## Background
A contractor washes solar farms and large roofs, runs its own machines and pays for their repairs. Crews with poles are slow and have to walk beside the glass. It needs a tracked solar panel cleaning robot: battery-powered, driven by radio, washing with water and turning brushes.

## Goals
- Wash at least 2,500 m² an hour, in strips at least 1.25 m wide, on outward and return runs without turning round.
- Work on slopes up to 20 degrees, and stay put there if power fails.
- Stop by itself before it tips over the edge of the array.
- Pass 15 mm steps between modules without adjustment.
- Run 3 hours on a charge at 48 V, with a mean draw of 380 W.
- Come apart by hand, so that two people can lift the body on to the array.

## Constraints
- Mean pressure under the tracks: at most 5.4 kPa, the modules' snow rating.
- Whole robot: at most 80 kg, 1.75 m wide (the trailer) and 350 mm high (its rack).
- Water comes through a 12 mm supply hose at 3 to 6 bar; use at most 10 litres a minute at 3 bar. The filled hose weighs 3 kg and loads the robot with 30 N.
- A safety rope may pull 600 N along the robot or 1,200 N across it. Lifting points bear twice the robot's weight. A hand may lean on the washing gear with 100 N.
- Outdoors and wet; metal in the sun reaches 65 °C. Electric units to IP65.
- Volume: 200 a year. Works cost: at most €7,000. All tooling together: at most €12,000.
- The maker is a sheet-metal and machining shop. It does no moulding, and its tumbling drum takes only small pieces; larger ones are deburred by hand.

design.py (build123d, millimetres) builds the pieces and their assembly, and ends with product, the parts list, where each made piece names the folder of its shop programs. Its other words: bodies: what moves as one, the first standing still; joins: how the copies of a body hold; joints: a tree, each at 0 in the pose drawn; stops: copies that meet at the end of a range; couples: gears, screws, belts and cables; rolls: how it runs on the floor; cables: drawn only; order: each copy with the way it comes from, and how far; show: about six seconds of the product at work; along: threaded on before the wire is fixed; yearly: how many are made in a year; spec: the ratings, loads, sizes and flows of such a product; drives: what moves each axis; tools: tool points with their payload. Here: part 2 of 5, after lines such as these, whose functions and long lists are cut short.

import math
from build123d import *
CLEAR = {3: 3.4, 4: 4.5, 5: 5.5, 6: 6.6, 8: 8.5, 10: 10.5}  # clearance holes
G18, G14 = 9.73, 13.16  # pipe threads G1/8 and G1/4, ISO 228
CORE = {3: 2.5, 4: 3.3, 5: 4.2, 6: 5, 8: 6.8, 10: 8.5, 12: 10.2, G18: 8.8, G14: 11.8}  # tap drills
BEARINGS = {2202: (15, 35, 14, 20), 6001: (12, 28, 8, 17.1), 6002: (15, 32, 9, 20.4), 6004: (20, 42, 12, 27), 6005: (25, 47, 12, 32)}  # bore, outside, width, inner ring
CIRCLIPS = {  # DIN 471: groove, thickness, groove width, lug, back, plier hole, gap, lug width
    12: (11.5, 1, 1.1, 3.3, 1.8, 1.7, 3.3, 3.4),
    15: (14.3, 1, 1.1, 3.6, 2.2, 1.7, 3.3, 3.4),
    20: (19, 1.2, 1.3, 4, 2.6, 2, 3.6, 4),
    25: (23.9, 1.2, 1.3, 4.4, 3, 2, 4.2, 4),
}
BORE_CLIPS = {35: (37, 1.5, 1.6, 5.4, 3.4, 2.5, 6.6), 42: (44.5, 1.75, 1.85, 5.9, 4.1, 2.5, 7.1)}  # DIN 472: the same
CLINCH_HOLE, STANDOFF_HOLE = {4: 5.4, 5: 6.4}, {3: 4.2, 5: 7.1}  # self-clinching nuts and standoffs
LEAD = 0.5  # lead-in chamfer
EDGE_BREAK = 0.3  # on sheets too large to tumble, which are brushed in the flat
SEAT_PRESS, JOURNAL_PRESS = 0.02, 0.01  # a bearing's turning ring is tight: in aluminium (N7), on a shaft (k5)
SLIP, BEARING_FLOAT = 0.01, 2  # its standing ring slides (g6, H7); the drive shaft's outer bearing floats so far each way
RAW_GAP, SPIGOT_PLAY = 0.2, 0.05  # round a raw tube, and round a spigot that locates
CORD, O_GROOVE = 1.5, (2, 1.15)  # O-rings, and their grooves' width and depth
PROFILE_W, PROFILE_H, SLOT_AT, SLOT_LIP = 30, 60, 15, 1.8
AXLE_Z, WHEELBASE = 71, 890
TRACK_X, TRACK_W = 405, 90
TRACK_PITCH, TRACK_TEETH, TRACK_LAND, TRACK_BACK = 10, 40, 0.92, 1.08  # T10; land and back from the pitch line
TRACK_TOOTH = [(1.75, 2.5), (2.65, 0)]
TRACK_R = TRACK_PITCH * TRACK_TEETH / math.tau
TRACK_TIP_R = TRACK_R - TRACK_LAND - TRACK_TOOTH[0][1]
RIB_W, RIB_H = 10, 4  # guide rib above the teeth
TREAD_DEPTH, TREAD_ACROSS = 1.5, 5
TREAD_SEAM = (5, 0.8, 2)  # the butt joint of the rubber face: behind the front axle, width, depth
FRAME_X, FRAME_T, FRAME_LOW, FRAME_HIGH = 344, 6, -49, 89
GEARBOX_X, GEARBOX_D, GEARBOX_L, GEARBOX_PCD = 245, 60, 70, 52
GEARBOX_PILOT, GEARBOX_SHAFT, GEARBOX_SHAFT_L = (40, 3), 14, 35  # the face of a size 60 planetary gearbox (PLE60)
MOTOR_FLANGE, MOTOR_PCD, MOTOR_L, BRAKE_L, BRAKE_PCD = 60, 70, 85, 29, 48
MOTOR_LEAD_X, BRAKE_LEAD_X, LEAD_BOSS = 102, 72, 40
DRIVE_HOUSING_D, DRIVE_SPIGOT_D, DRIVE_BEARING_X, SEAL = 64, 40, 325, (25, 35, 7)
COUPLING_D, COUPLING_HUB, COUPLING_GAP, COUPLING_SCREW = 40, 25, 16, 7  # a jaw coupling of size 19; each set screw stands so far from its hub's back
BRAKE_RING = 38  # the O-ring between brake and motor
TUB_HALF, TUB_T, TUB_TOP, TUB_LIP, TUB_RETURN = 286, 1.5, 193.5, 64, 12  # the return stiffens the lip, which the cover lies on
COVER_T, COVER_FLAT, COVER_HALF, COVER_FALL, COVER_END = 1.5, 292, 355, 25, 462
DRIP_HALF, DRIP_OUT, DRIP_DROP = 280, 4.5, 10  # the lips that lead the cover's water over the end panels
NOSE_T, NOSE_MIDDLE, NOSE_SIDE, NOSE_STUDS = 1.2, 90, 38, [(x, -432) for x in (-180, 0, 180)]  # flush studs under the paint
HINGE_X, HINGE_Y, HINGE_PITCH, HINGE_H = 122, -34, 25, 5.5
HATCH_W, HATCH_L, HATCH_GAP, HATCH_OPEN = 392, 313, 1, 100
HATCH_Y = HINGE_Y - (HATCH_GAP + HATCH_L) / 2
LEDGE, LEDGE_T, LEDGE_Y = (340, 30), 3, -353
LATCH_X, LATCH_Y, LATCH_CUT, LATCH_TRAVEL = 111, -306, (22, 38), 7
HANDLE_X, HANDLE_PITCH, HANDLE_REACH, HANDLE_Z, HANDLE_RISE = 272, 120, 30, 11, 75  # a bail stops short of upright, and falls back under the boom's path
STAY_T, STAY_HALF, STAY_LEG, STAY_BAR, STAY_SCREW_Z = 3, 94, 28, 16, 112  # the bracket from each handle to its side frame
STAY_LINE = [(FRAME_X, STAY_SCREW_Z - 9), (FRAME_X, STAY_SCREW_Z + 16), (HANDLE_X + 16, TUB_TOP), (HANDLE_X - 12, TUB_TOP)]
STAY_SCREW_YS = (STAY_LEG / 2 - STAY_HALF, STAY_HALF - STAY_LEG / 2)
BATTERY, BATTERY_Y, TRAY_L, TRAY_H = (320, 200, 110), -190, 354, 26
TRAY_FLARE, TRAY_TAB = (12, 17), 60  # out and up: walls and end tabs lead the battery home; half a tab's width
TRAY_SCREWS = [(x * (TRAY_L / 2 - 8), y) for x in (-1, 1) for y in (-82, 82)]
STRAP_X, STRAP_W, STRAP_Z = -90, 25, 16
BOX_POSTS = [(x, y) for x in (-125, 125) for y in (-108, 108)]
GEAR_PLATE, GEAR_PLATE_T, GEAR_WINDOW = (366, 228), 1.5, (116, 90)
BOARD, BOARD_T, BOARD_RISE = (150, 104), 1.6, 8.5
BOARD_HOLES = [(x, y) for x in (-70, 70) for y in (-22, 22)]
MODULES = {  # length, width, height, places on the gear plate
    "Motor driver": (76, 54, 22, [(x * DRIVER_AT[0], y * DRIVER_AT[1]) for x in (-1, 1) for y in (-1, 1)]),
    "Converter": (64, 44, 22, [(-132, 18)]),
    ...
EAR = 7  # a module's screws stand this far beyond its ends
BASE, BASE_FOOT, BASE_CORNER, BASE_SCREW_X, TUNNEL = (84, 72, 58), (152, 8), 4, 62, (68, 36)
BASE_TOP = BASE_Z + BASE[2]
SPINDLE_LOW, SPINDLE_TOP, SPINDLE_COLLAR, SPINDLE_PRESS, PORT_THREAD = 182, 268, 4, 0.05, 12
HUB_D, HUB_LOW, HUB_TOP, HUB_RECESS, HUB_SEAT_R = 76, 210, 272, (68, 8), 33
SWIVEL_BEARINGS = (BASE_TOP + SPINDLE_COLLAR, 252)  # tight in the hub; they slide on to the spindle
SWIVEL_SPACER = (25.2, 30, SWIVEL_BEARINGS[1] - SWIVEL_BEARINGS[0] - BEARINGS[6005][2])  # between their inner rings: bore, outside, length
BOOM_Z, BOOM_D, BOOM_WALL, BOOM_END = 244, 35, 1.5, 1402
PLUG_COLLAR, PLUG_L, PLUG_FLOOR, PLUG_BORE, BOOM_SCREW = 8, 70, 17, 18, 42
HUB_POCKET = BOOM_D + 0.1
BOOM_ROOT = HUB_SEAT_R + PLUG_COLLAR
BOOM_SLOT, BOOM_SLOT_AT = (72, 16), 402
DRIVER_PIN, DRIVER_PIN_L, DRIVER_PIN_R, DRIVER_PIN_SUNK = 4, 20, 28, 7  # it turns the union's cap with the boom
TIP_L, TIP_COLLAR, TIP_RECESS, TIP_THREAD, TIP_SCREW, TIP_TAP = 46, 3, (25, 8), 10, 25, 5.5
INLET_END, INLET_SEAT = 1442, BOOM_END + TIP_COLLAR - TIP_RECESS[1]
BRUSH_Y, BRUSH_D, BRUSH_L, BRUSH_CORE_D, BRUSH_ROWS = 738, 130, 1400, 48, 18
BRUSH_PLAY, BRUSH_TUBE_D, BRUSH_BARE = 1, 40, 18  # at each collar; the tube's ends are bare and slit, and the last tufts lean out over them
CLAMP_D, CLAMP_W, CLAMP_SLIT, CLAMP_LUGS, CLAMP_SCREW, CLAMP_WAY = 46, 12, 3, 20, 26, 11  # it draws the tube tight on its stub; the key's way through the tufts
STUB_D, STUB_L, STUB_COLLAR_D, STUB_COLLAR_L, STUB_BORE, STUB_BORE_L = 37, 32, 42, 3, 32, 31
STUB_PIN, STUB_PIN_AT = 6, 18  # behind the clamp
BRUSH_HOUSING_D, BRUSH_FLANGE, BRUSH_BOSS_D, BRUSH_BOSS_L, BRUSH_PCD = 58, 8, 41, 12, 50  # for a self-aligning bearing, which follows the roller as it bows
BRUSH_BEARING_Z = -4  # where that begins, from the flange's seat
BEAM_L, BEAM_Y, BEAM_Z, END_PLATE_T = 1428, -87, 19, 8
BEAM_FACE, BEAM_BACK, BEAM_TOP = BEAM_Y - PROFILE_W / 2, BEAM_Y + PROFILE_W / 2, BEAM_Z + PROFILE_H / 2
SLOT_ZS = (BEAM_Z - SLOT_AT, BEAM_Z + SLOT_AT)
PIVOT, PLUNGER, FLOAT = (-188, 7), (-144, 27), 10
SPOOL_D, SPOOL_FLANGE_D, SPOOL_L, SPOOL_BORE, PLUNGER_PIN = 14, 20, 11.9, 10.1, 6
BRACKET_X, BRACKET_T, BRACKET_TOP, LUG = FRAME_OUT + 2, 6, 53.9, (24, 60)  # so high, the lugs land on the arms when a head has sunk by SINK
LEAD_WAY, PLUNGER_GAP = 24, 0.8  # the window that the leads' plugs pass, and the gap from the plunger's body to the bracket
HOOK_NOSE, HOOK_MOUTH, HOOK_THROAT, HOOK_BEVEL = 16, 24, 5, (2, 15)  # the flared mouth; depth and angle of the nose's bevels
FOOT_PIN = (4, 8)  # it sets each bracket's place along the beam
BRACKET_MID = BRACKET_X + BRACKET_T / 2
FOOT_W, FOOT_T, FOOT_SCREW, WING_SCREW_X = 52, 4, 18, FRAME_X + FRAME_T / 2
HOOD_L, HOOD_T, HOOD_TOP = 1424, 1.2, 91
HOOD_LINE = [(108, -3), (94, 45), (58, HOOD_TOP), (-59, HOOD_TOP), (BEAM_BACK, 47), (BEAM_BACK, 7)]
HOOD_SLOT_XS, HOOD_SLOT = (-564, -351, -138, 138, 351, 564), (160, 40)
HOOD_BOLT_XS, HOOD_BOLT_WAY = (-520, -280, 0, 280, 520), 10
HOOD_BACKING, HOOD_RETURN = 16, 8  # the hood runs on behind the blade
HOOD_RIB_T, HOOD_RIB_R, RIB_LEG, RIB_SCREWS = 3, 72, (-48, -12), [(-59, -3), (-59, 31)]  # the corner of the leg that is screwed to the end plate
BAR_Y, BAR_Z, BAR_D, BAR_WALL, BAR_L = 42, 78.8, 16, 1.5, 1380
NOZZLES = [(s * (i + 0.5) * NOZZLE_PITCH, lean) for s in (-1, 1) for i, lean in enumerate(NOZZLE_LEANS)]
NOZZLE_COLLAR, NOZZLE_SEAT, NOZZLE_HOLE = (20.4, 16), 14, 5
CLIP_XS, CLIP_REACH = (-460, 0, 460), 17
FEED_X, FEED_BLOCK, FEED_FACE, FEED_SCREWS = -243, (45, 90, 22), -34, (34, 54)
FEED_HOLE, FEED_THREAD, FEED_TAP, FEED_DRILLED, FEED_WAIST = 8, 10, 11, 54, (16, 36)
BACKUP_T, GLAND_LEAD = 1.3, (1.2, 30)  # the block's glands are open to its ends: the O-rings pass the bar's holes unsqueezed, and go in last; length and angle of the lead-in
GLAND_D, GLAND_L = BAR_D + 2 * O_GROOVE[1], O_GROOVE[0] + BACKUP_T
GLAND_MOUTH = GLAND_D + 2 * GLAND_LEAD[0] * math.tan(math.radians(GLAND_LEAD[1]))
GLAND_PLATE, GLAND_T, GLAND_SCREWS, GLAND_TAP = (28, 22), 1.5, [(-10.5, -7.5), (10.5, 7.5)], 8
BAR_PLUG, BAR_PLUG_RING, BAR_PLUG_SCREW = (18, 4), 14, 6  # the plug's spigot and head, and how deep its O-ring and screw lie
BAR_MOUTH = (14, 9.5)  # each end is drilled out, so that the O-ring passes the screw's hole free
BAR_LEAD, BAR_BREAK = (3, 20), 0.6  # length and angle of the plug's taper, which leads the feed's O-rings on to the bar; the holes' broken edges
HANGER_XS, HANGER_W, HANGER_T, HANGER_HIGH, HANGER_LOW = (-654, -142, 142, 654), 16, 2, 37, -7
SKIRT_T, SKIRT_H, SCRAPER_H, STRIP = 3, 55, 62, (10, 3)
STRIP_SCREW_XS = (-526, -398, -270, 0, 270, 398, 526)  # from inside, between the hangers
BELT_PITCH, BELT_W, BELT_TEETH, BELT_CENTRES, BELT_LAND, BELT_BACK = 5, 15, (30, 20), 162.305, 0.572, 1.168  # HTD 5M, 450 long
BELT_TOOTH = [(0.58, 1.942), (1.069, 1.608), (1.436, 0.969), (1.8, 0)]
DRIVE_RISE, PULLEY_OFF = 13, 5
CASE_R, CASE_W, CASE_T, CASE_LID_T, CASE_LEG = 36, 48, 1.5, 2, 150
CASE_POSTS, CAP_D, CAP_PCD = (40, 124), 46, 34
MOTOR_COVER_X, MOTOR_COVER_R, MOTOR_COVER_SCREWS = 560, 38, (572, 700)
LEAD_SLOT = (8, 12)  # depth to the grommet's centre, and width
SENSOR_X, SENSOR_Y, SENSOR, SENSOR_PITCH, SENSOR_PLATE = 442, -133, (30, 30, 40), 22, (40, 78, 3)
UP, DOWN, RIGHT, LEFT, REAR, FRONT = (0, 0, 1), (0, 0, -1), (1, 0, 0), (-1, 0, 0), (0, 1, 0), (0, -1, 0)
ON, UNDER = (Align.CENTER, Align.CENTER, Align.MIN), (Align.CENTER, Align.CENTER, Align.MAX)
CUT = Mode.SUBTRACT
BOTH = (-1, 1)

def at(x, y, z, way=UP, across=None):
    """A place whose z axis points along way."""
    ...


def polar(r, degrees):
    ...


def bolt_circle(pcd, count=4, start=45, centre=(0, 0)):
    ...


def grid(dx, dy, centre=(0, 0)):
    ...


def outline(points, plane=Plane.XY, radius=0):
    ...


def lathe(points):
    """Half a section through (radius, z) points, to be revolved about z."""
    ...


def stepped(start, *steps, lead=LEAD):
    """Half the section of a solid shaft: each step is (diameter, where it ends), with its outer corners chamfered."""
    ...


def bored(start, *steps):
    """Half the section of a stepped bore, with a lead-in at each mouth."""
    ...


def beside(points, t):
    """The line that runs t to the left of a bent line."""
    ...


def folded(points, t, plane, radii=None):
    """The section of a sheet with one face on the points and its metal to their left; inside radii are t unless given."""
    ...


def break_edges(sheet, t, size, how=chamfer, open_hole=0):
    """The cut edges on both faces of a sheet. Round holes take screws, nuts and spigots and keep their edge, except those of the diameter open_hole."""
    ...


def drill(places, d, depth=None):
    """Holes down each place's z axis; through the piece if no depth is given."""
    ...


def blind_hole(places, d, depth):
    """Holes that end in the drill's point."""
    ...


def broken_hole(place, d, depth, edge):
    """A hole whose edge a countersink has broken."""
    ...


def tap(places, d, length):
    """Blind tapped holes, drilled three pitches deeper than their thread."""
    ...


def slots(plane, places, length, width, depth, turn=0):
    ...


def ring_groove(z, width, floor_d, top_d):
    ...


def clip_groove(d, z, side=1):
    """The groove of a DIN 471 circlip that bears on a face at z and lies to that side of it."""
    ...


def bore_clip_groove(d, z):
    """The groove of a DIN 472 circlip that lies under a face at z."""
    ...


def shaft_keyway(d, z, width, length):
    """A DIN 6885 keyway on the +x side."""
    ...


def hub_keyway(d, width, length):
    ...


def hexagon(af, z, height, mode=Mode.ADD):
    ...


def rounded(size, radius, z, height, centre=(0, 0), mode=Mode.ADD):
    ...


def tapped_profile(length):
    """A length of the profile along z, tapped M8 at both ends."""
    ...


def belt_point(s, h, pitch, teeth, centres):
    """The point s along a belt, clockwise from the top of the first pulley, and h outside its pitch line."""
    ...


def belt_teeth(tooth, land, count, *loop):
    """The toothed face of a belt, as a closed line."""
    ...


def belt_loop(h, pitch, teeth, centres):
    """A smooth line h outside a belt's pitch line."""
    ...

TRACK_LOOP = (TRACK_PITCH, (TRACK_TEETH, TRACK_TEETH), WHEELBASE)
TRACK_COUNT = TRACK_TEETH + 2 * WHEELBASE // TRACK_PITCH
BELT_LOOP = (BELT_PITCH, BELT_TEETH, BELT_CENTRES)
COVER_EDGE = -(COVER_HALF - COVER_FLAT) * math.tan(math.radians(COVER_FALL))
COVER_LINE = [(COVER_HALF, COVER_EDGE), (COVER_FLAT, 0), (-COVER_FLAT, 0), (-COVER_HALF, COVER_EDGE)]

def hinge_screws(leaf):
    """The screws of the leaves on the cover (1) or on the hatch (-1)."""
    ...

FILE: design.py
def make_nose(edge_break=EDGE_BREAK):
    """The wear plate under the boom and hose; the cover's front edge is y = 0."""
    with BuildPart() as nose:
        extrude(folded(COVER_LINE[::-1], NOSE_T, Plane.XZ, [2 * COVER_T] * 2), NOSE_MIDDLE + 1, REAR)
        with BuildSketch():
            with BuildLine():
                back = ThreePointArc((COVER_HALF + 1, NOSE_SIDE), (0, NOSE_MIDDLE), (-COVER_HALF - 1, NOSE_SIDE))
                Polyline(back @ 1, (-COVER_HALF - 1, -1), (COVER_HALF + 1, -1), back @ 0)
            make_face()
        extrude(amount=2 * COVER_EDGE, both=True, mode=Mode.INTERSECT)
        extrude(folded([(DRIP_OUT, NOSE_T), (-DRIP_OUT, NOSE_T), (-DRIP_OUT, NOSE_T - DRIP_DROP)], NOSE_T, Plane.YZ), DRIP_HALF, both=True)
        drill([(x, y + COVER_END) for x, y in NOSE_STUDS], 4)
        break_edges(nose, NOSE_T, edge_break, fillet)
    return nose.part


def make_handle_bracket():
    """It leads a handle's pull down to the side frame; its legs straddle the bridge."""
    foot, knee = (Vector(x, 0, z) for x, z in STAY_LINE[1:3])
    slant = Plane(knee, x_dir=REAR, z_dir=Vector(REAR).cross(knee - foot))
    with BuildPart() as bracket:
        extrude(folded(STAY_LINE, STAY_T, Plane.XZ), STAY_HALF, both=True)
        with BuildSketch(slant):
            with Locations((0, -STAY_BAR)):
                RectangleRounded(2 * (STAY_HALF - STAY_LEG), 2 * STAY_HALF, 15, align=(Align.CENTER, Align.MAX))
        extrude(amount=STAY_HALF, both=True, mode=CUT)
        drill([(HANDLE_X, s * HANDLE_PITCH / 2, TUB_TOP) for s in BOTH], CLEAR[4], STAY_T)
        drill([at(FRAME_X, y, STAY_SCREW_Z, RIGHT) for y in STAY_SCREW_YS], CLINCH_HOLE[5], STAY_T)
    return bracket.part


def make_hatch(edge_break=EDGE_BREAK):
    with BuildPart() as hatch:
        rounded((HATCH_W, HATCH_L), 8, 0, -COVER_T)
        for s in BOTH:
            rounded(LATCH_CUT, 1, 0, -COVER_T, (s * LATCH_X, LATCH_Y - HATCH_Y), CUT)
        drill([(x, y - HATCH_Y) for x, y in hinge_screws(-1)], CLEAR[4])
        break_edges(hatch, COVER_T, edge_break)
    return hatch.part


def make_hatch_ledge():
    with BuildPart() as ledge:
        rounded(LEDGE, 4, 0, -LEDGE_T)
    return ledge.part


TRAY_END, TRAY_HALF = (v / 2 + 2 * TUB_T + 0.5 for v in BATTERY[:2])


def flared_channel(half, plane):
    side = [(half, 0), (half, TRAY_H), (half + TRAY_FLARE[0], TRAY_H + TRAY_FLARE[1])]
    return folded([(-u, z) for u, z in side[::-1]] + side, TUB_T, plane)


def make_battery_tray(edge_break=EDGE_BREAK):
    relief = 2 * TUB_T
    with BuildPart() as tray:
        extrude(flared_channel(TRAY_HALF, Plane.YZ), TRAY_L / 2, both=True)
        with Locations(*[(s * TRAY_L / 2, 0) for s in BOTH]):
            Box(TRAY_L - 2 * TRAY_END + 4 * relief, 2 * (TRAY_TAB + relief), TUB_T, align=ON, mode=CUT)
        extrude(flared_channel(TRAY_END, Plane.XZ), TRAY_TAB, both=True)
        slots(Plane.XZ.offset(TRAY_HALF), [(STRAP_X, STRAP_Z)], STRAP_W + 5, 4, 2 * TRAY_HALF)
        drill(TRAY_SCREWS, CLINCH_HOLE[5])
        break_edges(tray, TUB_T, edge_break)
    return tray.part


MODULE_SCREWS = [(x + s * (length / 2 + EAR), y) for length, _, _, places in MODULES.values() for x, y in places for s in BOTH]


def make_gear_plate():
    """It lies on the box's floor, and passes the drivers' heat on to it."""
    with BuildPart() as plate:
        rounded(GEAR_PLATE, 8, 0, GEAR_PLATE_T)
        rounded(GEAR_WINDOW, 10, 0, GEAR_PLATE_T, mode=CUT)
        drill(BOX_POSTS, CLEAR[4])
        drill(BOARD_HOLES, STANDOFF_HOLE[3])
        drill(MODULE_SCREWS, 4)
    return plate.part


def make_controller_board():
    with BuildPart() as board:
        Box(*BOARD, BOARD_T, align=ON)
        drill(BOARD_HOLES, 3.2)
    return board.part


# ======== Swivel and boom ========
def make_swivel_base():
    with BuildPart() as base:
        rounded((BASE_FOOT[0], BASE[1]), BASE_CORNER, 0, BASE_FOOT[1])
        Box(*BASE, align=ON)
        Box(TUNNEL[0], BASE[1], TUNNEL[1], align=ON, mode=CUT)
        drill([(0, 0)], 25)
        chamfer(base.faces().sort_by(Axis.Z)[-1].inner_wires()[0].edges(), LEAD)
        drill(grid(2 * BASE_SCREW_X, 2 * SLOT_AT), CLEAR[5])
    return base.part


def make_spindle():
    """Its collar stands on the base at z = 0."""
    low, top = SPINDLE_LOW - BASE_TOP, SPINDLE_TOP - BASE_TOP
    with BuildPart() as spindle:
        revolve(stepped(low, (25 + SPINDLE_PRESS, 0), (BEARINGS[6005][3] - 1, SPINDLE_COLLAR), (25 - SLIP, top)), Axis.Z)
        clip_groove(25, TUNNEL[1] - BASE[2], -1)
        clip_groove(25, SWIVEL_BEARINGS[1] + BEARINGS[6005][2] - BASE_TOP)
        drill([(0, 0)], CORE[G14])
        drill([at(0, 0, low, DOWN), at(0, 0, top)], G14, PORT_THREAD)
    return spindle.part


def make_bearing_spacer():
    bore, outside, length = SWIVEL_SPACER
    with BuildPart() as spacer:
        revolve(stepped(0, (outside, length), lead=0.3), Axis.Z)
        revolve(bored(0, (bore, length)), Axis.Z, mode=CUT)
    return spacer.part


def make_boom_hub():
    """The boom's axis lies at z = 0 and points to -y."""
    _, seat, width, _ = BEARINGS[6005]
    low, top = HUB_LOW - BOOM_Z, HUB_TOP - BOOM_Z
    with BuildPart() as hub:
        revolve(stepped(low, (HUB_D, top)), Axis.Z)
        revolve(bored(low, (seat - SEAT_PRESS, SWIVEL_BEARINGS[0] + width - BOOM_Z), (seat - 8, SWIVEL_BEARINGS[1] - BOOM_Z), (seat - SEAT_PRESS, top - HUB_RECESS[1]), (HUB_RECESS[0], top)), Axis.Z, mode=CUT)
        drill([at(0, -HUB_D / 2, 0, FRONT)], HUB_POCKET, HUB_D / 2 - HUB_SEAT_R)
        drill([at(0, -HUB_D / 2, 0, FRONT)], 10, HUB_D / 2)
        blind_hole([(0, -DRIVER_PIN_R, top - HUB_RECESS[1])], DRIVER_PIN, DRIVER_PIN_SUNK)
    return hub.part


def make_boom_plug():
    with BuildPart() as plug:
        revolve(stepped(0, (BOOM_D, PLUG_COLLAR), (BOOM_D - 2 * BOOM_WALL - 0.25, PLUG_COLLAR + PLUG_L)), Axis.Z)
        revolve(bored(0, (CLEAR[10], PLUG_FLOOR), (PLUG_BORE, PLUG_COLLAR + PLUG_L)), Axis.Z, mode=CUT)
        drill([at(0, 0, PLUG_COLLAR + BOOM_SCREW, RIGHT)], 5)
    return plug.part


def make_boom():
    with BuildPart() as boom:
        with BuildSketch():
            Circle(BOOM_D / 2)
            Circle(BOOM_D / 2 - BOOM_WALL, mode=CUT)
        extrude(amount=BOOM_END - BOOM_ROOT)
        slots(Plane.XZ.offset(-BOOM_D / 2), [(0, BOOM_SLOT_AT - BOOM_ROOT)], *BOOM_SLOT, -BOOM_D / 2, 90)
        drill([at(0, 0, BOOM_SCREW, RIGHT)], CLEAR[5])
        drill([at(0, -BOOM_D / 2, BOOM_END - BOOM_ROOT - TIP_SCREW, FRONT)], CLEAR[4], BOOM_D / 2)
    return boom.part


TIP_D = BOOM_D - 2 * BOOM_WALL - 0.25


def make_boom_tip():
    """It anchors the inlet in the boom's end, which is z = 0; the strainer lies in its bore."""
    with BuildPart() as tip:
        revolve(stepped(-TIP_L, (TIP_D, 0), (BOOM_D, TIP_COLLAR)), Axis.Z)
        drill([(0, 0, TIP_COLLAR)], *TIP_RECESS)
        drill([(0, 0)], CORE[G14])
        drill([at(0, 0, -TIP_L, DOWN), at(0, 0, INLET_SEAT - BOOM_END)], G14, TIP_THREAD)
        tap([at(0, -TIP_D / 2, -TIP_SCREW, FRONT)], 4, TIP_TAP)
    return tip.part


# ======== Brush head ========
def make_head_beam():
    with BuildPart() as beam:
        tapped_profile(BEAM_L)
        drill([at(0, 0, x, RIGHT) for x in HOOD_BOLT_XS], CLEAR[5])
        drill([at(-PROFILE_W / 2, 0, x, LEFT) for x in HOOD_BOLT_XS], HOOD_BOLT_WAY, PROFILE_W / 2)  # the heads pass in, and bear on the far wall
        drill([at(-PROFILE_W / 2, 0, s * BRACKET_MID, LEFT) for s in BOTH], FOOT_PIN[0] + 0.1, PROFILE_W / 3)
    return beam.part


def make_bracket_foot():
    with BuildPart() as foot:
        rounded((FOOT_W, PROFILE_H), 4, 0, FOOT_T)
        drill(grid(2 * FOOT_SCREW, 2 * SLOT_AT), CLEAR[5])
        drill([(0, 0)], FOOT_PIN[0])
    return foot.part


def hook_plate():
    """The head bracket before its nose is bevelled; the origin is the pivot."""
    foot, low, top = BEAM_FACE - FOOT_T - PIVOT[0], BEAM_Z - 27 - PIVOT[1], BRACKET_TOP - BRACKET_T - PIVOT[1]
    plunger = Vector(PLUNGER) - Vector(PIVOT)
    lock = math.degrees(math.atan2(plunger.Y, plunger.X))
    jaw = (SPOOL_D + 0.3) / 2
    with BuildPart() as plate:
        extrude(outline([(-HOOK_NOSE, -19), (30, -19), (foot - 12, low), (foot, low), (foot, top - 4), (LUG[1], top), (0, top), (-HOOK_NOSE, top - HOOK_NOSE)]), BRACKET_T, UP)
        with BuildSketch():
            SlotCenterPoint((-HOOK_NOSE, 0), (0, 0), 2 * jaw)  # the hook
            Polygon((-HOOK_NOSE, -HOOK_MOUTH / 2), (-HOOK_THROAT, -jaw), (-HOOK_THROAT, jaw), (-HOOK_NOSE, HOOK_MOUTH / 2), align=None)
            SlotArc(Edge.make_circle(plunger.length, start_angle=lock - FLOAT, end_angle=lock + FLOAT), PLUNGER_PIN + 0.3)
            with Locations((foot, BEAM_Z - PIVOT[1])):
                RectangleRounded(2 * LEAD_WAY, LEAD_WAY, 5)
        extrude(amount=BRACKET_T, mode=CUT)
    return plate.part


def make_head_bracket():
    bevel, angle = HOOK_BEVEL
    with BuildPart() as bracket:
        add(hook_plate())
        for face, inward in ((0, 1), (BRACKET_T, -1)):
            wedge = [(-HOOK_NOSE, face), (bevel / math.tan(math.radians(angle)) - HOOK_NOSE, face), (-HOOK_NOSE, face + inward * bevel)]
            extrude(outline(wedge, Plane.XZ), BRACKET_TOP, both=True, mode=CUT)
    return bracket.part


def make_screw_lug():
    """The wing screw's axis is z; the edge toward +x lies on the bracket."""
    with BuildPart() as lug:
        rounded(LUG, 2, 0, BRACKET_T, (BRACKET_X + BRACKET_T - WING_SCREW_X - LUG[0] / 2, LUG[1] / 2 - PLUNGER[0] + PIVOT[0]))
        drill([(0, 0)], 6)
    return lug.part


def facet(k):
    """The hood's outer face between two points of its line: x along the head, y from the first point to the second, z outward."""
    a, b = (Vector(0, *p) for p in HOOD_LINE[k : k + 2])
    return Plane(a, x_dir=LEFT, z_dir=Vector(LEFT).cross(b - a))


def make_hood(edge_break=EDGE_BREAK):
    edge = [facet(0).from_local_coords((0, -HOOD_BACKING, z)) for z in (-HOOD_RETURN, 0)]
    with BuildPart() as hood:
        extrude(folded([(p.Y, p.Z) for p in edge] + HOOD_LINE[1:], HOOD_T, Plane.YZ), HOOD_L / 2, both=True)
        slots(Plane.XY.offset(HOOD_TOP), [(x, 0) for x in HOOD_SLOT_XS], *HOOD_SLOT, HOOD_T)
        slots(facet(3), [(-FEED_X, 22)], 30, 16, HOOD_T, 90)  # for the hose
        drill([(x, y, HOOD_TOP) for x, y in grid(*FEED_SCREWS, (FEED_X, 0)) + [(x, BAR_Y - CLIP_REACH) for x in CLIP_XS]], CLEAR[4], HOOD_T)
        drill([facet(0).location * Pos(x, y) for x in HANGER_XS for y in (HANGER_HIGH, HANGER_LOW)], CLEAR[4], HOOD_T)
        drill([facet(0).location * Pos(x, HANGER_LOW) for x in STRIP_SCREW_XS], CLEAR[3], HOOD_T)
        drill([at(x, BEAM_BACK, BEAM_Z, FRONT) for x in HOOD_BOLT_XS], CLINCH_HOLE[5], HOOD_T)
        break_edges(hood, HOOD_T, edge_break)
    return hood.part


def make_hood_rib():
    inside = beside(HOOD_LINE, HOOD_T + 0.1)[:5]
    back, (front, low) = inside[4].X, RIB_LEG
    with BuildPart() as rib:
        with BuildSketch() as sketch:
            Polygon(*inside, (back, low), (0, low), (0, inside[0].Y), align=None)
            fillet([v for v in sketch.vertices() if v.Y > 40], 2)
            with BuildSketch(mode=CUT):
                Circle(HOOD_RIB_R)
                with Locations((front, 0)):
                    Rectangle(HOOD_RIB_R, 2 * HOOD_RIB_R, align=(Align.MAX, Align.CENTER), mode=CUT)
            add(outline([(84, 41), (53, 81), (20, 81), (56, 60)], radius=2), mode=CUT)
            add(outline([(-53, 82), (-59, 58), (-40, 71), (-20, 82)], radius=2), mode=CUT)
        extrude(amount=HOOD_RIB_T)
        drill(RIB_SCREWS, CLINCH_HOLE[5])
    return rib.part


def nozzle_place(x, lean):
    """On the spray bar's axis, with z along the jet."""
    return Pos(x, 0, 0) * Rot(180 + lean, 0, 0)


BAR_HOLES = [(nozzle_place(*n) * Pos(0, 0, BAR_D / 2), NOZZLE_HOLE) for n in NOZZLES] + [(at(FEED_X, -BAR_D / 2, 0, FRONT), FEED_HOLE)]
BAR_HOLES += [(at(s * (BAR_L / 2 - BAR_PLUG_SCREW), 0, -BAR_D / 2, DOWN), CLEAR[3]) for s in BOTH]


def make_spray_bar():
    with BuildPart() as bar:
        with BuildSketch(Plane.YZ):
            Circle(BAR_D / 2)
            Circle(BAR_D / 2 - BAR_WALL, mode=CUT)
        extrude(amount=BAR_L / 2, both=True)
        for place, d in BAR_HOLES:
            broken_hole(place, d, BAR_D / 2, BAR_BREAK)
        blind_hole([at(s * BAR_L / 2, 0, 0, (s, 0, 0)) for s in BOTH], *BAR_MOUTH)
    return bar.part


BAR_BORE = BAR_D - 2 * BAR_WALL


def make_bar_plug():
    """It pulls out to flush the bar."""
    (spigot, head), (taper, angle), r = BAR_PLUG, BAR_LEAD, BAR_D / 2
    with BuildPart() as plug:
        revolve(stepped(-spigot, (BAR_BORE - RAW_GAP, 1 - BAR_MOUTH[1]), (BAR_MOUTH[0] - RAW_GAP, head - taper)), Axis.Z)
        revolve(lathe([(0, 0), (r, 0), (r, head - taper), (r - taper * math.tan(math.radians(angle)), head), (0, head)]), Axis.Z)
        ring_groove(-BAR_PLUG_RING - O_GROOVE[0] / 2, O_GROOVE[0], BAR_BORE - 2 * O_GROOVE[1], BAR_BORE)
        drill([at(0, 0, -BAR_PLUG_SCREW, REAR)], 3)
    return plug.part


def make_feed_block():
    """The spray bar's axis is x."""
    face, (wide, length, high) = FEED_FACE - BAR_Y, FEED_BLOCK
    with BuildPart(mode=Mode.PRIVATE) as gland:
        revolve(lathe([(0, 0), (GLAND_MOUTH / 2, 0), (GLAND_D / 2, -GLAND_LEAD[0]), (GLAND_D / 2, -GLAND_L), (0, -GLAND_L)]), Axis.Z)
    with BuildPart() as block:
        with Locations((0, face + length / 2, 0)):
            Box(*FEED_BLOCK)
        with Locations(*[(s * wide / 2, -BAR_Y) for s in BOTH]):
            Box(wide - FEED_WAIST[0], FEED_WAIST[1], high, mode=CUT)
        drill([at(0, 0, 0, RIGHT)], BAR_D + RAW_GAP)
        with Locations(*[at(s * wide / 2, 0, 0, (s, 0, 0)) for s in BOTH]):
            add(gland.part, mode=CUT)
        tap([at(s * wide / 2, y, z, (s, 0, 0)) for s in BOTH for y, z in GLAND_SCREWS], 3, GLAND_TAP)
        drill([at(0, face, 0, FRONT)], FEED_HOLE, -face)
        blind_hole([at(0, face, 0, FRONT)], CORE[G18], FEED_DRILLED)
        drill([at(0, face, 0, FRONT)], G18, FEED_THREAD)
        tap([(x, y, high / 2) for x, y in grid(*FEED_SCREWS, (0, -BAR_Y))], 4, FEED_TAP)
    return block.part


def make_gland_plate():
    with BuildPart() as plate:
        rounded(GLAND_PLATE, 2, -GLAND_T / 2, GLAND_T)
        drill([(0, 0)], BAR_D + 0.3)
        drill(GLAND_SCREWS, CLEAR[3])
    return plate.part


def make_skirt_hanger():
    with BuildPart() as hanger:
        rounded((HANGER_W, HANGER_HIGH - HANGER_LOW + 12), 3, 0, -HANGER_T, (0, (HANGER_HIGH + HANGER_LOW) / 2))
        drill([(0, HANGER_HIGH), (0, HANGER_LOW)], CLEAR[4])
    return hanger.part


def make_clamp_strip():
    with BuildPart() as strip:
        Box(HOOD_L, *STRIP, align=ON)
        drill([(x, 0) for x in HANGER_XS], CLEAR[4])
        drill([(x, 0) for x in STRIP_SCREW_XS], 3)
    return strip.part


def blade(height):
    with Locations((0, -0.5 - height / 2)):
        Box(HOOD_L, height, SKIRT_T, align=ON)
    drill([(x, HANGER_LOW) for x in HANGER_XS], CLEAR[4])
    drill([(x, HANGER_LOW) for x in STRIP_SCREW_XS], CLEAR[3])


def make_scraper():
    with BuildPart() as scraper:
        blade(SCRAPER_H)
    return scraper.part


DRIVE_PLANE = Plane((-BEAM_L / 2, 0, 0), x_dir=(0, *polar(1, 180 - DRIVE_RISE)), z_dir=LEFT)  # x from the brush to its motor
MOTOR_AT = Vector(polar(BELT_CENTRES, 180 - DRIVE_RISE))
LID_CAPS = [(0, 0), (BELT_CENTRES, 0)]
CAP_SCREWS = [p for centre in LID_CAPS for p in bolt_circle(CAP_PCD, centre=centre)]

def make_brush_housing():
    _, seat, width, _ = BEARINGS[2202]
    with BuildPart() as housing:
        revolve(stepped(-BRUSH_FLANGE, (BRUSH_HOUSING_D, 0), (BRUSH_BOSS_D - SPIGOT_PLAY, BRUSH_BOSS_L)), Axis.Z)
        revolve(bored(-BRUSH_FLANGE, (seat + SLIP, BRUSH_BEARING_Z + width), (seat - 5, BRUSH_BOSS_L)), Axis.Z, mode=CUT)
        bore_clip_groove(seat, BRUSH_BEARING_Z)
        drill(bolt_circle(BRUSH_PCD), 4)
    return housing.part


def brush_bearing_holes():
    drill([(0, 0)], BRUSH_BOSS_D + 0.3)
    drill(bolt_circle(BRUSH_PCD), CLEAR[4])


def case_outline():
    with BuildSketch() as sketch:
        SlotCenterPoint((BELT_CENTRES / 2, 0), (BELT_CENTRES, 0), 2 * CASE_R)
    return sketch.sketch


def make_drive_plate():
    with BuildPart() as plate:
        extrude(case_outline(), END_PLATE_T)
        brush_bearing_holes()
        slots(Plane.XY.offset(END_PLATE_T), [(BELT_CENTRES, 0)], 42.3, 40.3, END_PLATE_T)  # the motor slides to tighten the belt
        drill(bolt_circle(GEARBOX_PCD, centre=(BELT_CENTRES, 0)), 7)
        drill([DRIVE_PLANE.to_local_coords(Vector(-BEAM_L / 2, BEAM_Y, z)) for z in SLOT_ZS], CLEAR[8])
        drill([DRIVE_PLANE.to_local_coords(Vector(-BEAM_L / 2, y, z)) for y, z in RIB_SCREWS], CLEAR[5])
        drill([(x, 0) for x in CASE_POSTS], 5)
    return plate.part


def make_end_plate():
    nose = BRUSH_HOUSING_D / 2 + 3
    with BuildPart() as plate:
        with BuildSketch():
            with BuildLine():
                tip = ThreePointArc(polar(nose, -105), (nose, 0), polar(nose, 75))
                Polyline(tip @ 1, (BEAM_BACK, BEAM_TOP), (BEAM_FACE, BEAM_TOP), (BEAM_FACE, BEAM_TOP - PROFILE_H), (BEAM_BACK, BEAM_TOP - PROFILE_H - 3), tip @ 0)
            make_face()
        extrude(amount=END_PLATE_T)
        brush_bearing_holes()
        drill([(BEAM_Y, z) for z in SLOT_ZS], CLEAR[8])
        drill(RIB_SCREWS, CLEAR[5])
    return plate.part


STUB_IN = (BEAM_L - BRUSH_L) / 2 - BRUSH_PLAY  # from the beam's end to the collar
STUB_JOURNAL = STUB_IN + BRUSH_BEARING_Z
STUB_CLIP = STUB_JOURNAL + BEARINGS[2202][2]
PULLEY_L = 28
STUB_PULLEY = STUB_IN + END_PLATE_T + PULLEY_OFF
STUB_KEY = STUB_PULLEY + 11


def stub_shaft(end, *beyond):
    """The collar's face toward the roller is z = 0; the collar throws water off."""
    revolve(stepped(-STUB_L, (STUB_D - SPIGOT_PLAY, 0), (STUB_COLLAR_D, STUB_COLLAR_L), (19, STUB_JOURNAL), (15 + JOURNAL_PRESS, end), *beyond), Axis.Z)
    clip_groove(15, STUB_CLIP)
    drill([at(0, 0, -STUB_L, DOWN)], STUB_BORE, STUB_BORE_L)


def make_idle_stub():
    with BuildPart() as stub:
        stub_shaft(STUB_CLIP + 3)
    return stub.part


def make_drive_stub():
    with BuildPart() as stub:
        stub_shaft(STUB_PULLEY, (13.98, STUB_PULLEY + PULLEY_L))
        shaft_keyway(14, STUB_KEY, 5, 20)
        drill([at(0, 0, -STUB_PIN_AT, RIGHT)], STUB_PIN)
    return stub.part


def make_belt_case():
    with BuildPart() as case:
        with BuildSketch():
            SlotCenterPoint((CASE_LEG, 0), (0, 0), 2 * CASE_R)
            SlotCenterPoint((CASE_LEG, 0), (0, 0), 2 * (CASE_R - CASE_T), mode=CUT)
            with Locations((2 * CASE_LEG, 0)):
                Rectangle(2 * CASE_LEG, 3 * CASE_R, mode=CUT)
        extrude(amount=CASE_W)
    return case.part


def make_case_lid():
    with BuildPart() as lid:
        extrude(case_outline(), CASE_LID_T)
        drill([(x, 0) for x in CASE_POSTS], CLEAR[5])
        drill(LID_CAPS, 22)
        drill(CAP_SCREWS, CLEAR[4])
    return lid.part


def make_shaft_cap():
    with BuildPart() as cap:
        Cylinder(CAP_D / 2, CASE_T, align=ON)
        drill(bolt_circle(CAP_PCD), CLEAR[4])
    return cap.part


def by_motor(along, up):
    """From the motor's axis."""
    return Vector(along, up).rotate(Axis.Z, -DRIVE_RISE)


MOTOR_COVER_L = BEAM_L / 2 + END_PLATE_T + CASE_W + CASE_LID_T - MOTOR_COVER_X
MOTOR_COVER_LINE = [Vector(BEAM_BACK - 4, BEAM_TOP + CASE_T) - MOTOR_AT, Vector(BEAM_FACE + 4, BEAM_TOP + CASE_T) - MOTOR_AT, by_motor(32, MOTOR_COVER_R), by_motor(0, MOTOR_COVER_R)]
MOTOR_COVER_LOW = 62


def make_motor_cover():
    """The motor's axis is x, and the inner end x = 0."""
    turned = Plane((0, 0, 0), x_dir=(0, *polar(1, -DRIVE_RISE)), z_dir=RIGHT)
    with BuildPart() as cover:
        extrude(folded(MOTOR_COVER_LINE, CASE_T, Plane.YZ), MOTOR_COVER_L, LEFT)
        with BuildSketch(turned):
            Circle(MOTOR_COVER_R)
            Circle(MOTOR_COVER_R - CASE_T, mode=CUT)
            Rectangle(2 * MOTOR_COVER_R, 2 * MOTOR_COVER_R, align=(Align.MIN, Align.CENTER), mode=CUT)
            with Locations((0, -MOTOR_COVER_R)):
                Rectangle(MOTOR_COVER_LOW, CASE_T, align=(Align.MIN, Align.MIN))
        extrude(amount=-MOTOR_COVER_L)
        with Locations(turned.location * Pos(BELT_CENTRES - CASE_LEG + 2, 0, MOTOR_COVER_X + 1 - BEAM_L / 2)):
            Box(BELT_CENTRES, BELT_CENTRES, MOTOR_COVER_L, align=(Align.MIN, Align.CENTER, Align.MAX), mode=CUT)  # the belt case passes here
        drill([(MOTOR_COVER_X - x, BEAM_Y - MOTOR_AT.X, BEAM_TOP + CASE_T - MOTOR_AT.Y) for x in MOTOR_COVER_SCREWS], CLEAR[5], CASE_T)
    return cover.part


def make_motor_cover_end():
    r, face = MOTOR_COVER_R - CASE_T - 0.1, BEAM_FACE - 1 - MOTOR_AT.X
    knee = beside(MOTOR_COVER_LINE, CASE_T + 0.2)[2]
    with BuildPart() as end:
        with BuildSketch():
            with BuildLine():
                back = ThreePointArc(by_motor(0, r), by_motor(-r, 0), by_motor(0, -r))
                Polyline(back @ 1, by_motor(MOTOR_COVER_LOW, -r), (face, BEAM_TOP - MOTOR_AT.Y + 1), knee, back @ 0)
            make_face()
            with Locations((face, BEAM_Z - MOTOR_AT.Y)):
                SlotOverall(2 * LEAD_SLOT[0] + LEAD_SLOT[1], LEAD_SLOT[1], mode=CUT)  # for the motor's lead
        extrude(amount=CASE_T)
    return end.part


def make_sensor_bracket():
    """The sensor's middle is the origin."""
    with BuildPart() as bracket:
        rounded(SENSOR_PLATE, 4, 0, SENSOR_PLATE[2], (0, SENSOR_PLATE[1] / 2 - 18))
        drill(grid(SENSOR_PITCH, SENSOR_PITCH), CLEAR[3])
        drill([(s * SENSOR_PITCH / 2, BEAM_Y - SENSOR_Y) for s in BOTH], CLEAR[5])
    return bracket.part


# ======== Bought: fasteners and small standard parts ========
def shank(d, length, top=0):
    return [(d / 2, top), (d / 2, 0.12 * d - length), (0.38 * d, -length), (0, -length)]


def make_button_screw(d, length):  # ISO 7380
    head, key = {3: (5.7, 2), 4: (7.6, 2.5), 5: (9.5, 3), 6: (10.5, 4), 8: (14, 5)}[d]
    high = 0.55 * d
    with BuildPart() as screw:
        with BuildSketch(Plane.XZ):
            with BuildLine():
                dome = RadiusArc((0.38 * d, high), (head / 2, 0.15 * high), 0.55 * head)
                Polyline(dome @ 1, (head / 2, 0), *shank(d, length), (0, high), dome @ 0)
            make_face()
        revolve(axis=Axis.Z)
        hexagon(key, high, -0.6 * high, CUT)
    return screw.part


def make_cap_screw(d, length):  # ISO 4762
    head, key = {3: (5.5, 2.5), 4: (7, 3), 5: (8.5, 4), 10: (16, 8)}[d]
    with BuildPart() as screw:
        revolve(lathe([(0, d), (head / 2 - 0.1 * d, d), (head / 2, 0.9 * d), (head / 2, 0), *shank(d, length)]), Axis.Z)
        hexagon(key, d, -0.55 * d, CUT)
    return screw.part


def make_countersunk_screw():  # ISO 10642 M4x12
    with BuildPart() as screw:
        revolve(lathe([(0, 0), (4.48, 0), *shank(4, 12, -2.48)]), Axis.Z)
        hexagon(2.5, 0, -1.5, CUT)
    return screw.part


def make_jack_screw():  # ISO 4017 M8x50
    with BuildPart() as screw:
        revolve(lathe([(0, 0), *shank(8, 50)]), Axis.Z)
        hexagon(13, 0, 5.3)
    return screw.part


def make_shoulder_screw():  # ISO 7379 10 x 12, M8
    with BuildPart() as screw:
        revolve(stepped(-13, (8, 0), (10, 12), (16, 19)), Axis.Z)
        hexagon(5, 19, -4, CUT)
    return screw.part


def make_wing_screw():
    with BuildPart() as screw:
        revolve(lathe([(0, 6), (5, 6), (6, 0), *shank(6, 20)]), Axis.Z)
        extrude(outline([(-5, 3), (5, 3), (13, 11), (13, 19), (-13, 19), (-13, 11)], Plane.XZ, 3), 1.5, both=True)
    return screw.part


def make_nut(d, af, height):
    with BuildPart() as nut:
        hexagon(af, 0, height)
        drill([(0, 0)], d)
    return nut.part


def make_lock_nut(d, af, hexagon_h, height):  # ISO 10511
    with BuildPart() as nut:
        hexagon(af, 0, hexagon_h)
        Cylinder(0.47 * af, height, align=ON)
        drill([(0, 0)], d)
    return nut.part


def make_clinch_nut(d, body):
    hole = CLINCH_HOLE[d] / 2
    with BuildPart() as nut:
        revolve(lathe([(d / 2, -0.9), (hole, -0.9), (hole, 0), (body / 2, 0), (body / 2, 2), (d / 2, 2)]), Axis.Z)
    return nut.part


def make_standoff(d, length):
    with BuildPart() as standoff:
        Cylinder(STANDOFF_HOLE[d] / 2, length, align=ON)
        drill([(0, 0)], d)
    return standoff.part


def make_stud():
    with BuildPart() as stud:
        revolve(lathe([(0, 0), (2, 0), (2, 9.5), (1.55, 10), (0, 10)]), Axis.Z)
    return stud.part


def make_case_post():
    with BuildPart() as post:
        hexagon(8, 0, CASE_W)
        Cylinder(2.5, 8, align=UNDER)
        drill([(0, 0, CASE_W)], 5, 12)
    return post.part


def make_slot_nut():  # the spring ball that keeps it in its place is left out
    """Its shoulders bear under the lips at z = 0, and the slot runs along x."""
    with BuildPart() as nut:
        extrude(outline([(-8, 0), (-8, -2.8), (-6.2, -4.6), (6.2, -4.6), (8, -2.8), (8, 0), (3.9, 0), (3.9, 1.4), (-3.9, 1.4), (-3.9, 0)], Plane.YZ), 5, both=True)
        drill([(0, 0)], 5)
    return nut.part


def make_key(width, length):  # DIN 6885 A, on its keyway's floor
    with BuildPart() as key:
        with BuildSketch(Plane.YZ):
            SlotOverall(length, width, rotation=90)
        extrude(amount=width)
    return key.part


def make_circlip(d):  # DIN 471
    groove, thick, _, lug, back, hole, gap, wide = CIRCLIPS[d]
    inner, across = groove / 2, (gap + wide) / 2
    with BuildPart() as clip:
        with BuildSketch() as flat:
            with Locations((0, 0.2 * back)):
                Circle(inner + 0.8 * back)
            with Locations(*[(s * across, -0.6 * inner) for s in BOTH]):
                Rectangle(wide, inner + lug, align=(Align.CENTER, Align.MAX))
            Circle(inner + lug, mode=Mode.INTERSECT)
            Circle(inner, mode=CUT)
            Rectangle(gap, inner + 2 * lug, align=(Align.CENTER, Align.MAX), mode=CUT)
            fillet(flat.vertices(), 0.15 * back)
            with Locations(*[(s * across, -math.sqrt((inner + lug - hole) ** 2 - across**2)) for s in BOTH]):
                Circle(hole / 2, mode=CUT)  # for the pliers
        extrude(amount=thick)
    return clip.part


def make_bore_circlip(d):  # DIN 472
    groove, thick, _, lug, back, hole, gap = BORE_CLIPS[d]
    outer = groove / 2
    reach, across = outer - lug + hole, gap / 2 + hole
    turn = math.asin(across / reach)
    with BuildPart() as clip:
        with BuildSketch() as flat:
            Circle(outer + back)
            with Locations((0, -0.2 * back)):
                Circle(outer - 0.8 * back, mode=CUT)
            with Locations(Rot(0, 0, math.degrees(turn)) * Pos(-gap / 4, -outer)):
                Rectangle(2 * hole + gap / 2, 2 * lug)
            mirror(about=Plane.YZ)
            Circle(outer, mode=Mode.INTERSECT)
            Rectangle(gap, 2 * outer, align=(Align.CENTER, Align.MAX), mode=CUT)
            fillet(flat.vertices(), 0.2 * back)
            with Locations(*[(s * across, -reach * math.cos(turn)) for s in BOTH]):
                Circle(hole / 2, mode=CUT)  # for the pliers
        extrude(amount=thick)
    return clip.part


def make_ring(inside, outside, height):
    with BuildPart() as ring:
        Cylinder(outside / 2, height, align=ON)
        drill([(0, 0)], inside)
    return ring.part


def make_o_ring(bore):
    with BuildPart() as ring:
        Torus((bore + CORD) / 2, CORD / 2)
    return ring.part


def make_dowel(d, length):  # ISO 2338
    with BuildPart() as dowel:
        revolve(stepped(0, (d, length), lead=0.4), Axis.Z)
    return dowel.part


def make_inner_ring(size):
    bore, _, width, ring = BEARINGS[size]
    with BuildPart() as inner:
        add(make_ring(bore, ring, width))
        chamfer(inner.edges().filter_by(GeomType.CIRCLE).group_by(SortBy.RADIUS)[0], 0.3)
    return inner.part


def make_outer_ring(size):
    _, outside, width, ring = BEARINGS[size]
    with BuildPart() as outer:
        add(make_ring(ring + 0.6, outside, width))
        chamfer(outer.edges().filter_by(GeomType.CIRCLE).group_by(SortBy.RADIUS)[-1], 0.3)
    return outer.part


def make_shaft_seal():  # the outer lip keeps water and grit out
    inside, outside, width = (v / 2 for v in SEAL)
    with BuildPart() as seal:
        revolve(lathe([(outside, 0), (outside, 2 * width), (inside, 2 * width), (inside + 1, 5), (inside, 2), (inside + 1.5, 1), (inside + 2, 5), (outside - 1.5, 5), (outside - 1.5, 0)]), Axis.Z)
    return seal.part


def make_plunger_body():
    with BuildPart() as body:
        revolve(lathe([(0, 0), *shank(12, 20)]), Axis.Z)
        hexagon(14, 0, 7)
        drill([(0, 0)], PLUNGER_PIN + 0.06)
    return body.part


def make_plunger_pin():
    with BuildPart() as pin:
        revolve(lathe([(0, 31), (10, 31), (12.5, 29), (12.5, 26), (7, 23), (7, 7.3), (3, 7.3), *shank(PLUNGER_PIN, 26)]), Axis.Z)
    return pin.part


# ======== Bought: tracks and drives ========
def make_track_belt():
    with BuildPart() as belt:
        extrude(Face(belt_loop(TRACK_BACK, *TRACK_LOOP), [belt_teeth(TRACK_TOOTH, TRACK_LAND, TRACK_COUNT, *TRACK_LOOP)]), TRACK_W / 2, UP, both=True)
        extrude(Face(belt_loop(0, *TRACK_LOOP), [belt_loop(TRACK_TIP_R - RIB_H - TRACK_R, *TRACK_LOOP)]), RIB_W / 2, UP, both=True)
    return belt.part


def make_track_tread():
    face, wide = AXLE_Z - TRACK_R, TRACK_W / TREAD_ACROSS
    with BuildPart() as diamond:
        for z, share in ((-TREAD_DEPTH - 1, 0.96), (0, 0.55)):
            with BuildSketch(Plane.XY.offset(z)):
                Polygon(*[(share * u, share * v) for u, v in ((TRACK_PITCH, 0), (0, wide / 2), (-TRACK_PITCH, 0), (0, -wide / 2))])
        loft(ruled=True)
    places = []
    for k in range(TRACK_COUNT):  # every second row is set over by half a diamond
        top, foot = (Vector(belt_point(k * TRACK_PITCH, h, *TRACK_LOOP)) for h in (face, 0))
        row = Plane(top, x_dir=(top - foot).cross(Vector(UP)), z_dir=top - foot).location
        places += [row * Pos(0, (j + (1 + k % 2) / 2) * wide - TRACK_W / 2) for j in range(TREAD_ACROSS - k % 2)]
    with BuildPart() as tread:
        extrude(Face(belt_loop(face - TREAD_DEPTH, *TRACK_LOOP), [belt_loop(TRACK_BACK, *TRACK_LOOP)]), TRACK_W / 2, UP, both=True)
        with Locations(*places):
            add(diamond.part)
        behind, width, depth = TREAD_SEAM
        with Locations((behind, AXLE_Z)):
            Box(width, 2 * depth, TRACK_W, mode=CUT)
    return tread.part


def gearhead(length):
    """The front of a 60 mm planetary gearbox: four M5 on a 52 circle."""
    revolve(stepped(-length, (GEARBOX_D, 0), (GEARBOX_PILOT[0] - 0.02, GEARBOX_PILOT[1])), Axis.Z)
    drill(bolt_circle(GEARBOX_PCD), 5, 11)
    revolve(lathe([(0, 3), (8.55, 3), (8.55, -14), (23, -14), (23, -44), (0, -44)]), Axis.Z, mode=CUT)


def make_gearbox_housing():
    with BuildPart() as housing:
        gearhead(GEARBOX_L)
        rounded((MOTOR_FLANGE, MOTOR_FLANGE), 4, -GEARBOX_L, 10)
        drill([at(0, 0, -GEARBOX_L, DOWN)], 26, 30)
        drill([at(0, 0, -GEARBOX_L, DOWN)], 50, 3)
        drill([at(x, y, -GEARBOX_L, DOWN) for x, y in bolt_circle(MOTOR_PCD)], 4, 10)
    return housing.part


GEARBOX_KEY = 20


def make_gearbox_output():
    with BuildPart() as output:
        revolve(stepped(-42, (44, -14.2), (17, 5), (GEARBOX_SHAFT - 0.02, GEARBOX_SHAFT_L)), Axis.Z)
        shaft_keyway(GEARBOX_SHAFT, GEARBOX_KEY, 5, 25)
    return output.part


def make_gearbox_input():
    with BuildPart() as hub:
        revolve(stepped(4 - GEARBOX_L, (25.9, -42.2)), Axis.Z)
        drill([at(0, 0, 4 - GEARBOX_L, DOWN)], 11, 18)
        with Locations((0, 0, 4 - GEARBOX_L)):
            hub_keyway(11, 4, 18)
    return hub.part


def jaws(angles, z, height):
    """Sectors of 30 degrees: the jaws of a coupling's hub, or the legs of its spider."""
    with BuildSketch(Plane.XY.offset(z)) as sketch:
        for angle in angles:
            Polygon((0, 0), polar(COUPLING_D, angle - 15), polar(COUPLING_D, angle + 15), align=None)
        Circle(COUPLING_D / 2, mode=Mode.INTERSECT)
        Circle(COUPLING_D / 4, mode=CUT)
    extrude(sketch.sketch, height)


def make_coupling_hub(bore, key):
    with BuildPart() as hub:
        Cylinder(COUPLING_D / 2, COUPLING_HUB, align=ON)
        jaws((30, 150, 270), COUPLING_HUB, COUPLING_GAP - 2)
        revolve(bored(0, (bore, COUPLING_HUB)), Axis.Z, mode=CUT)
        hub_keyway(bore, key, COUPLING_HUB)
        drill([at(0, COUPLING_D / 2, COUPLING_SCREW, REAR)], 4, COUPLING_D / 2)
    return hub.part


def make_coupling_spider():
    with BuildPart() as spider:
        add(make_ring(15, COUPLING_D / 2, COUPLING_GAP))
        jaws(range(0, 360, 60), 0, COUPLING_GAP)
    return spider.part


def lead_boss(z, reach=LEAD_BOSS):
    with Locations(at(0, 0, z, LEFT)):
        Cylinder(7, reach, align=ON)


MOTOR_X, ROTOR_KEY, ROTOR_FLAT = GEARBOX_X - GEARBOX_L, 12.5, 3


def make_travel_motor_case():
    with BuildPart() as case:
        revolve(stepped(-MOTOR_L, (58, 0), (49.96, 2.5)), Axis.Z)
        rounded((MOTOR_FLANGE, MOTOR_FLANGE), 4, 0, -8)
        lead_boss(MOTOR_LEAD_X - MOTOR_X)
        revolve(lathe([(0, 2.5), (5.53, 2.5), (5.53, -12), (14.5, -12), (14.5, -70), (4.03, -70), (4.03, -MOTOR_L), (0, -MOTOR_L)]), Axis.Z, mode=CUT)
        drill(bolt_circle(MOTOR_PCD), CLEAR[4], 8)
        drill([at(x, y, -MOTOR_L, DOWN) for x, y in bolt_circle(BRAKE_PCD, 3, 0)], 3, 8)
    return case.part


def make_travel_motor_rotor():
    with BuildPart() as rotor:
        revolve(stepped(-MOTOR_L - 10, (8, -69.8), (28, -12.2), (11, 22)), Axis.Z)
        shaft_keyway(11, ROTOR_KEY, 4, 14)
        with Locations((ROTOR_FLAT + 1, 0, -MOTOR_L)):
            Box(2, 8, 10, align=UNDER, mode=CUT)  # the flat that drives the brake
    return rotor.part


def make_brake_body():
    """It lies behind the motor's tail, which is z = 0."""
    with BuildPart() as brake:
        revolve(stepped(-BRAKE_L, (56, 0)), Axis.Z)
        lead_boss(BRAKE_LEAD_X - MOTOR_X + MOTOR_L, 36)
        drill([(0, 0)], 35, 5.3)
        ring_groove(-O_GROOVE[1], O_GROOVE[1], BRAKE_RING + CORD - O_GROOVE[0], BRAKE_RING + CORD + O_GROOVE[0])
        drill([(0, 0)], 15, 14)
        drill(bolt_circle(BRAKE_PCD, 3, 0), CLEAR[3])
    return brake.part


def make_brake_disc():
    with BuildPart() as disc:
        revolve(stepped(-10, (14, -5.15), (34, -0.15)), Axis.Z)
        drill([(0, 0)], 8)
        with Locations((ROTOR_FLAT + 1, 0, -0.15)):
            Box(2, 6, 9.85, align=UNDER)
    return disc.part


BRUSH_MOTOR_L, BRUSH_LEAD_X = 146, 592


def make_brush_motor_case():
    lead = DRIVE_PLANE.to_local_coords(Vector(-BRUSH_LEAD_X, BEAM_FACE - 9, BEAM_Z)) - Vector(BELT_CENTRES, 0, 0)
    with BuildPart() as case:
        gearhead(50)
        revolve(stepped(-BRUSH_MOTOR_L, (57, -50)), Axis.Z)
        extrude(outline([(0, 10), (lead.X - 6, lead.Y + 7), (lead.X - 6, lead.Y - 7), (0, -16)], Plane.XY.offset(lead.Z), 2), 24, UP)  # terminal box
    return case.part


MOTOR_KEY = END_PLATE_T + PULLEY_OFF + 11


def make_brush_motor_output():
    with BuildPart() as output:
        revolve(stepped(-42, (44, -14.2), (17, END_PLATE_T + PULLEY_OFF), (11.98, END_PLATE_T + PULLEY_OFF + PULLEY_L)), Axis.Z)
        shaft_keyway(12, MOTOR_KEY, 4, 20)
    return output.part


def make_belt_pulley(teeth, bore, key, hub):  # HTD 5M for a 15 mm belt; the hub's end lies on z = 0
    tip = teeth * BELT_PITCH / math.tau - BELT_LAND - 0.02
    gap = [(-1.9, 0), (-1.45, 1.3), (-0.7, 2.16), (0.7, 2.16), (1.45, 1.3), (1.9, 0)]
    with BuildPart() as pulley:
        extrude(outline([polar(tip - deep, (k + u / BELT_PITCH) * 360 / teeth) for k in range(teeth) for u, deep in gap], Plane.XY.offset(8)), PULLEY_L - 8, UP)
        with Locations((0, 0, 8), (0, 0, PULLEY_L - 1.5)):
            Cylinder(tip + 2.4, 1.5, align=ON)
        Cylinder(hub / 2, 8, align=ON)
        drill([(0, 0)], bore)
        hub_keyway(bore, key, PULLEY_L)
        drill([at(0, hub / 2, 4, REAR)], 4, hub / 2)
    return pulley.part


def make_set_screw():  # ISO 4026 M4x6
    with BuildPart() as screw:
        revolve(lathe([(0, 0), *shank(4, 6)]), Axis.Z)
        hexagon(2, 0, -2, CUT)
    return screw.part


def make_brush_belt():
    with BuildPart() as belt:
        extrude(Face(belt_loop(BELT_BACK, *BELT_LOOP), [belt_teeth(BELT_TOOTH, BELT_LAND, 90, *BELT_LOOP)]), BELT_W / 2, UP, both=True)
    return belt.part


def make_roller_brush():  # each row of tufts is one blade
    root, tip, half, tube = BRUSH_CORE_D / 2, BRUSH_D / 2, BRUSH_L / 2, BRUSH_TUBE_D / 2
    row = [(root, -4), (tip, -6.5), (tip, 6.5), (root, 4)]  # a row of tufts: radius, degrees
    with BuildPart() as brush:
        extrude(outline([polar(r, (k + 0.5) * 360 / BRUSH_ROWS + a) for k in range(BRUSH_ROWS) for r, a in row]), half, both=True)
        drill([(0, 0)], STUB_D)
        for end in BOTH:
            revolve(lathe([(tube, end * half), (tube, end * (half - BRUSH_BARE)), (root, end * (half - BRUSH_BARE)), (tip - 1, end * half)]), Axis.Z, mode=CUT)
        with BuildSketch(Plane.YZ):  # the slits let the clamps close the tube; one takes the drive stub's pin, so that the roller slides off
            with Locations(*[(0, end * half) for end in BOTH]):
                SlotCenterToCenter(2 * STUB_PIN_AT, STUB_PIN + 0.1, rotation=90)
        extrude(amount=tip, both=True, mode=CUT)
        drill([at(CLAMP_SCREW, 0, end * (half - CLAMP_W / 2), REAR) for end in BOTH], CLAMP_WAY)
    return brush.part


def make_tube_clamp():
    with BuildPart() as clamp:
        with BuildSketch():
            Circle(CLAMP_D / 2)
            with Locations((CLAMP_SCREW + 5, 0)):
                RectangleRounded(CLAMP_SCREW, CLAMP_LUGS, 1, align=(Align.MAX, Align.CENTER))
            Circle(BRUSH_TUBE_D / 2, mode=CUT)
            Rectangle(CLAMP_D, CLAMP_SLIT, align=(Align.MIN, Align.CENTER), mode=CUT)
        extrude(amount=CLAMP_W / 2, both=True)
        drill([at(CLAMP_SCREW, CLAMP_LUGS / 2, 0, REAR)], CLEAR[5], CLAMP_LUGS / 2)
        drill([at(CLAMP_SCREW, 0, 0, REAR)], 5)
    return clamp.part


def make_bristle_skirt():  # the bristles stand in bundles
    with BuildPart() as skirt:
        blade(SKIRT_H)
        with Locations((0, -SKIRT_H - 1)), GridLocations(16, 0, HOOD_L // 16 - 1, 1):
            Box(1.5, 2 * (SKIRT_H - 14), 2 * SKIRT_T, mode=CUT)
    return skirt.part


# ======== Bought: fittings on the cover and heads ========
def make_hinge_leaf(side, low, high):
    """The pin runs along x, and the leaves' backs lie on z = 0."""
    with BuildPart() as leaf:
        rounded((40, 14.2), 2, 0, 5, (0, side * 12.9))
        with Locations(((low + high) / 2, side * 3, 0)):
            Box(high - low, 6, 5, align=ON)
        with Locations(at((low + high) / 2, 0, HINGE_H, RIGHT)):
            Cylinder(HINGE_H, high - low)
        with Locations(at(0, 0, HINGE_H, RIGHT)):
            Cylinder(2.5, 39) if side > 0 else Cylinder(2.52, 40, mode=CUT)
        with Locations(*[(s * HINGE_PITCH / 2, side * HINGE_PITCH / 2, 5) for s in BOTH]):
            CounterSinkHole(2.15, 4.48, counter_sink_angle=90)
    return leaf.part


def make_latch_body():
    with BuildPart() as body:
        rounded((26, 44), 2, -COVER_T, COVER_T - 14)
        rounded([v - 0.2 for v in LATCH_CUT], 1, -COVER_T, COVER_T + 2)
        rounded((14, 23 + LATCH_TRAVEL), 0.5, -12, 11, mode=CUT)
        rounded((10, 23 + LATCH_TRAVEL), 4, -1, 3, mode=CUT)
        rounded((10, 20), 0.5, -10, 9.9 - COVER_T - LEDGE_T, (0, -20), CUT)
    return body.part


def make_latch_bolt():
    catch = -COVER_T - LEDGE_T - 0.6
    with BuildPart() as bolt:
        rounded((13.7, 23), 0.5, -11.9, 10.8, (0, -LATCH_TRAVEL / 2))
        rounded((9.6, 22.6), 4, -1.1, 3.1, (0, -LATCH_TRAVEL / 2))
        extrude(outline([(-14, catch), (-37, catch), (-37, catch - 0.8), (-31, -9.9), (-14, -9.9)], Plane.YZ), 4.85, both=True)
        rounded((7, 15), 3, 2, -7, (0, -LATCH_TRAVEL / 2), CUT)
    return bolt.part


def make_latch_bezel():
    with BuildPart() as bezel:
        rounded((27, 45), 1.5, 0, 2)
        rounded([v - 0.26 for v in LATCH_CUT], 1, 0, 2, mode=CUT)
    return bezel.part
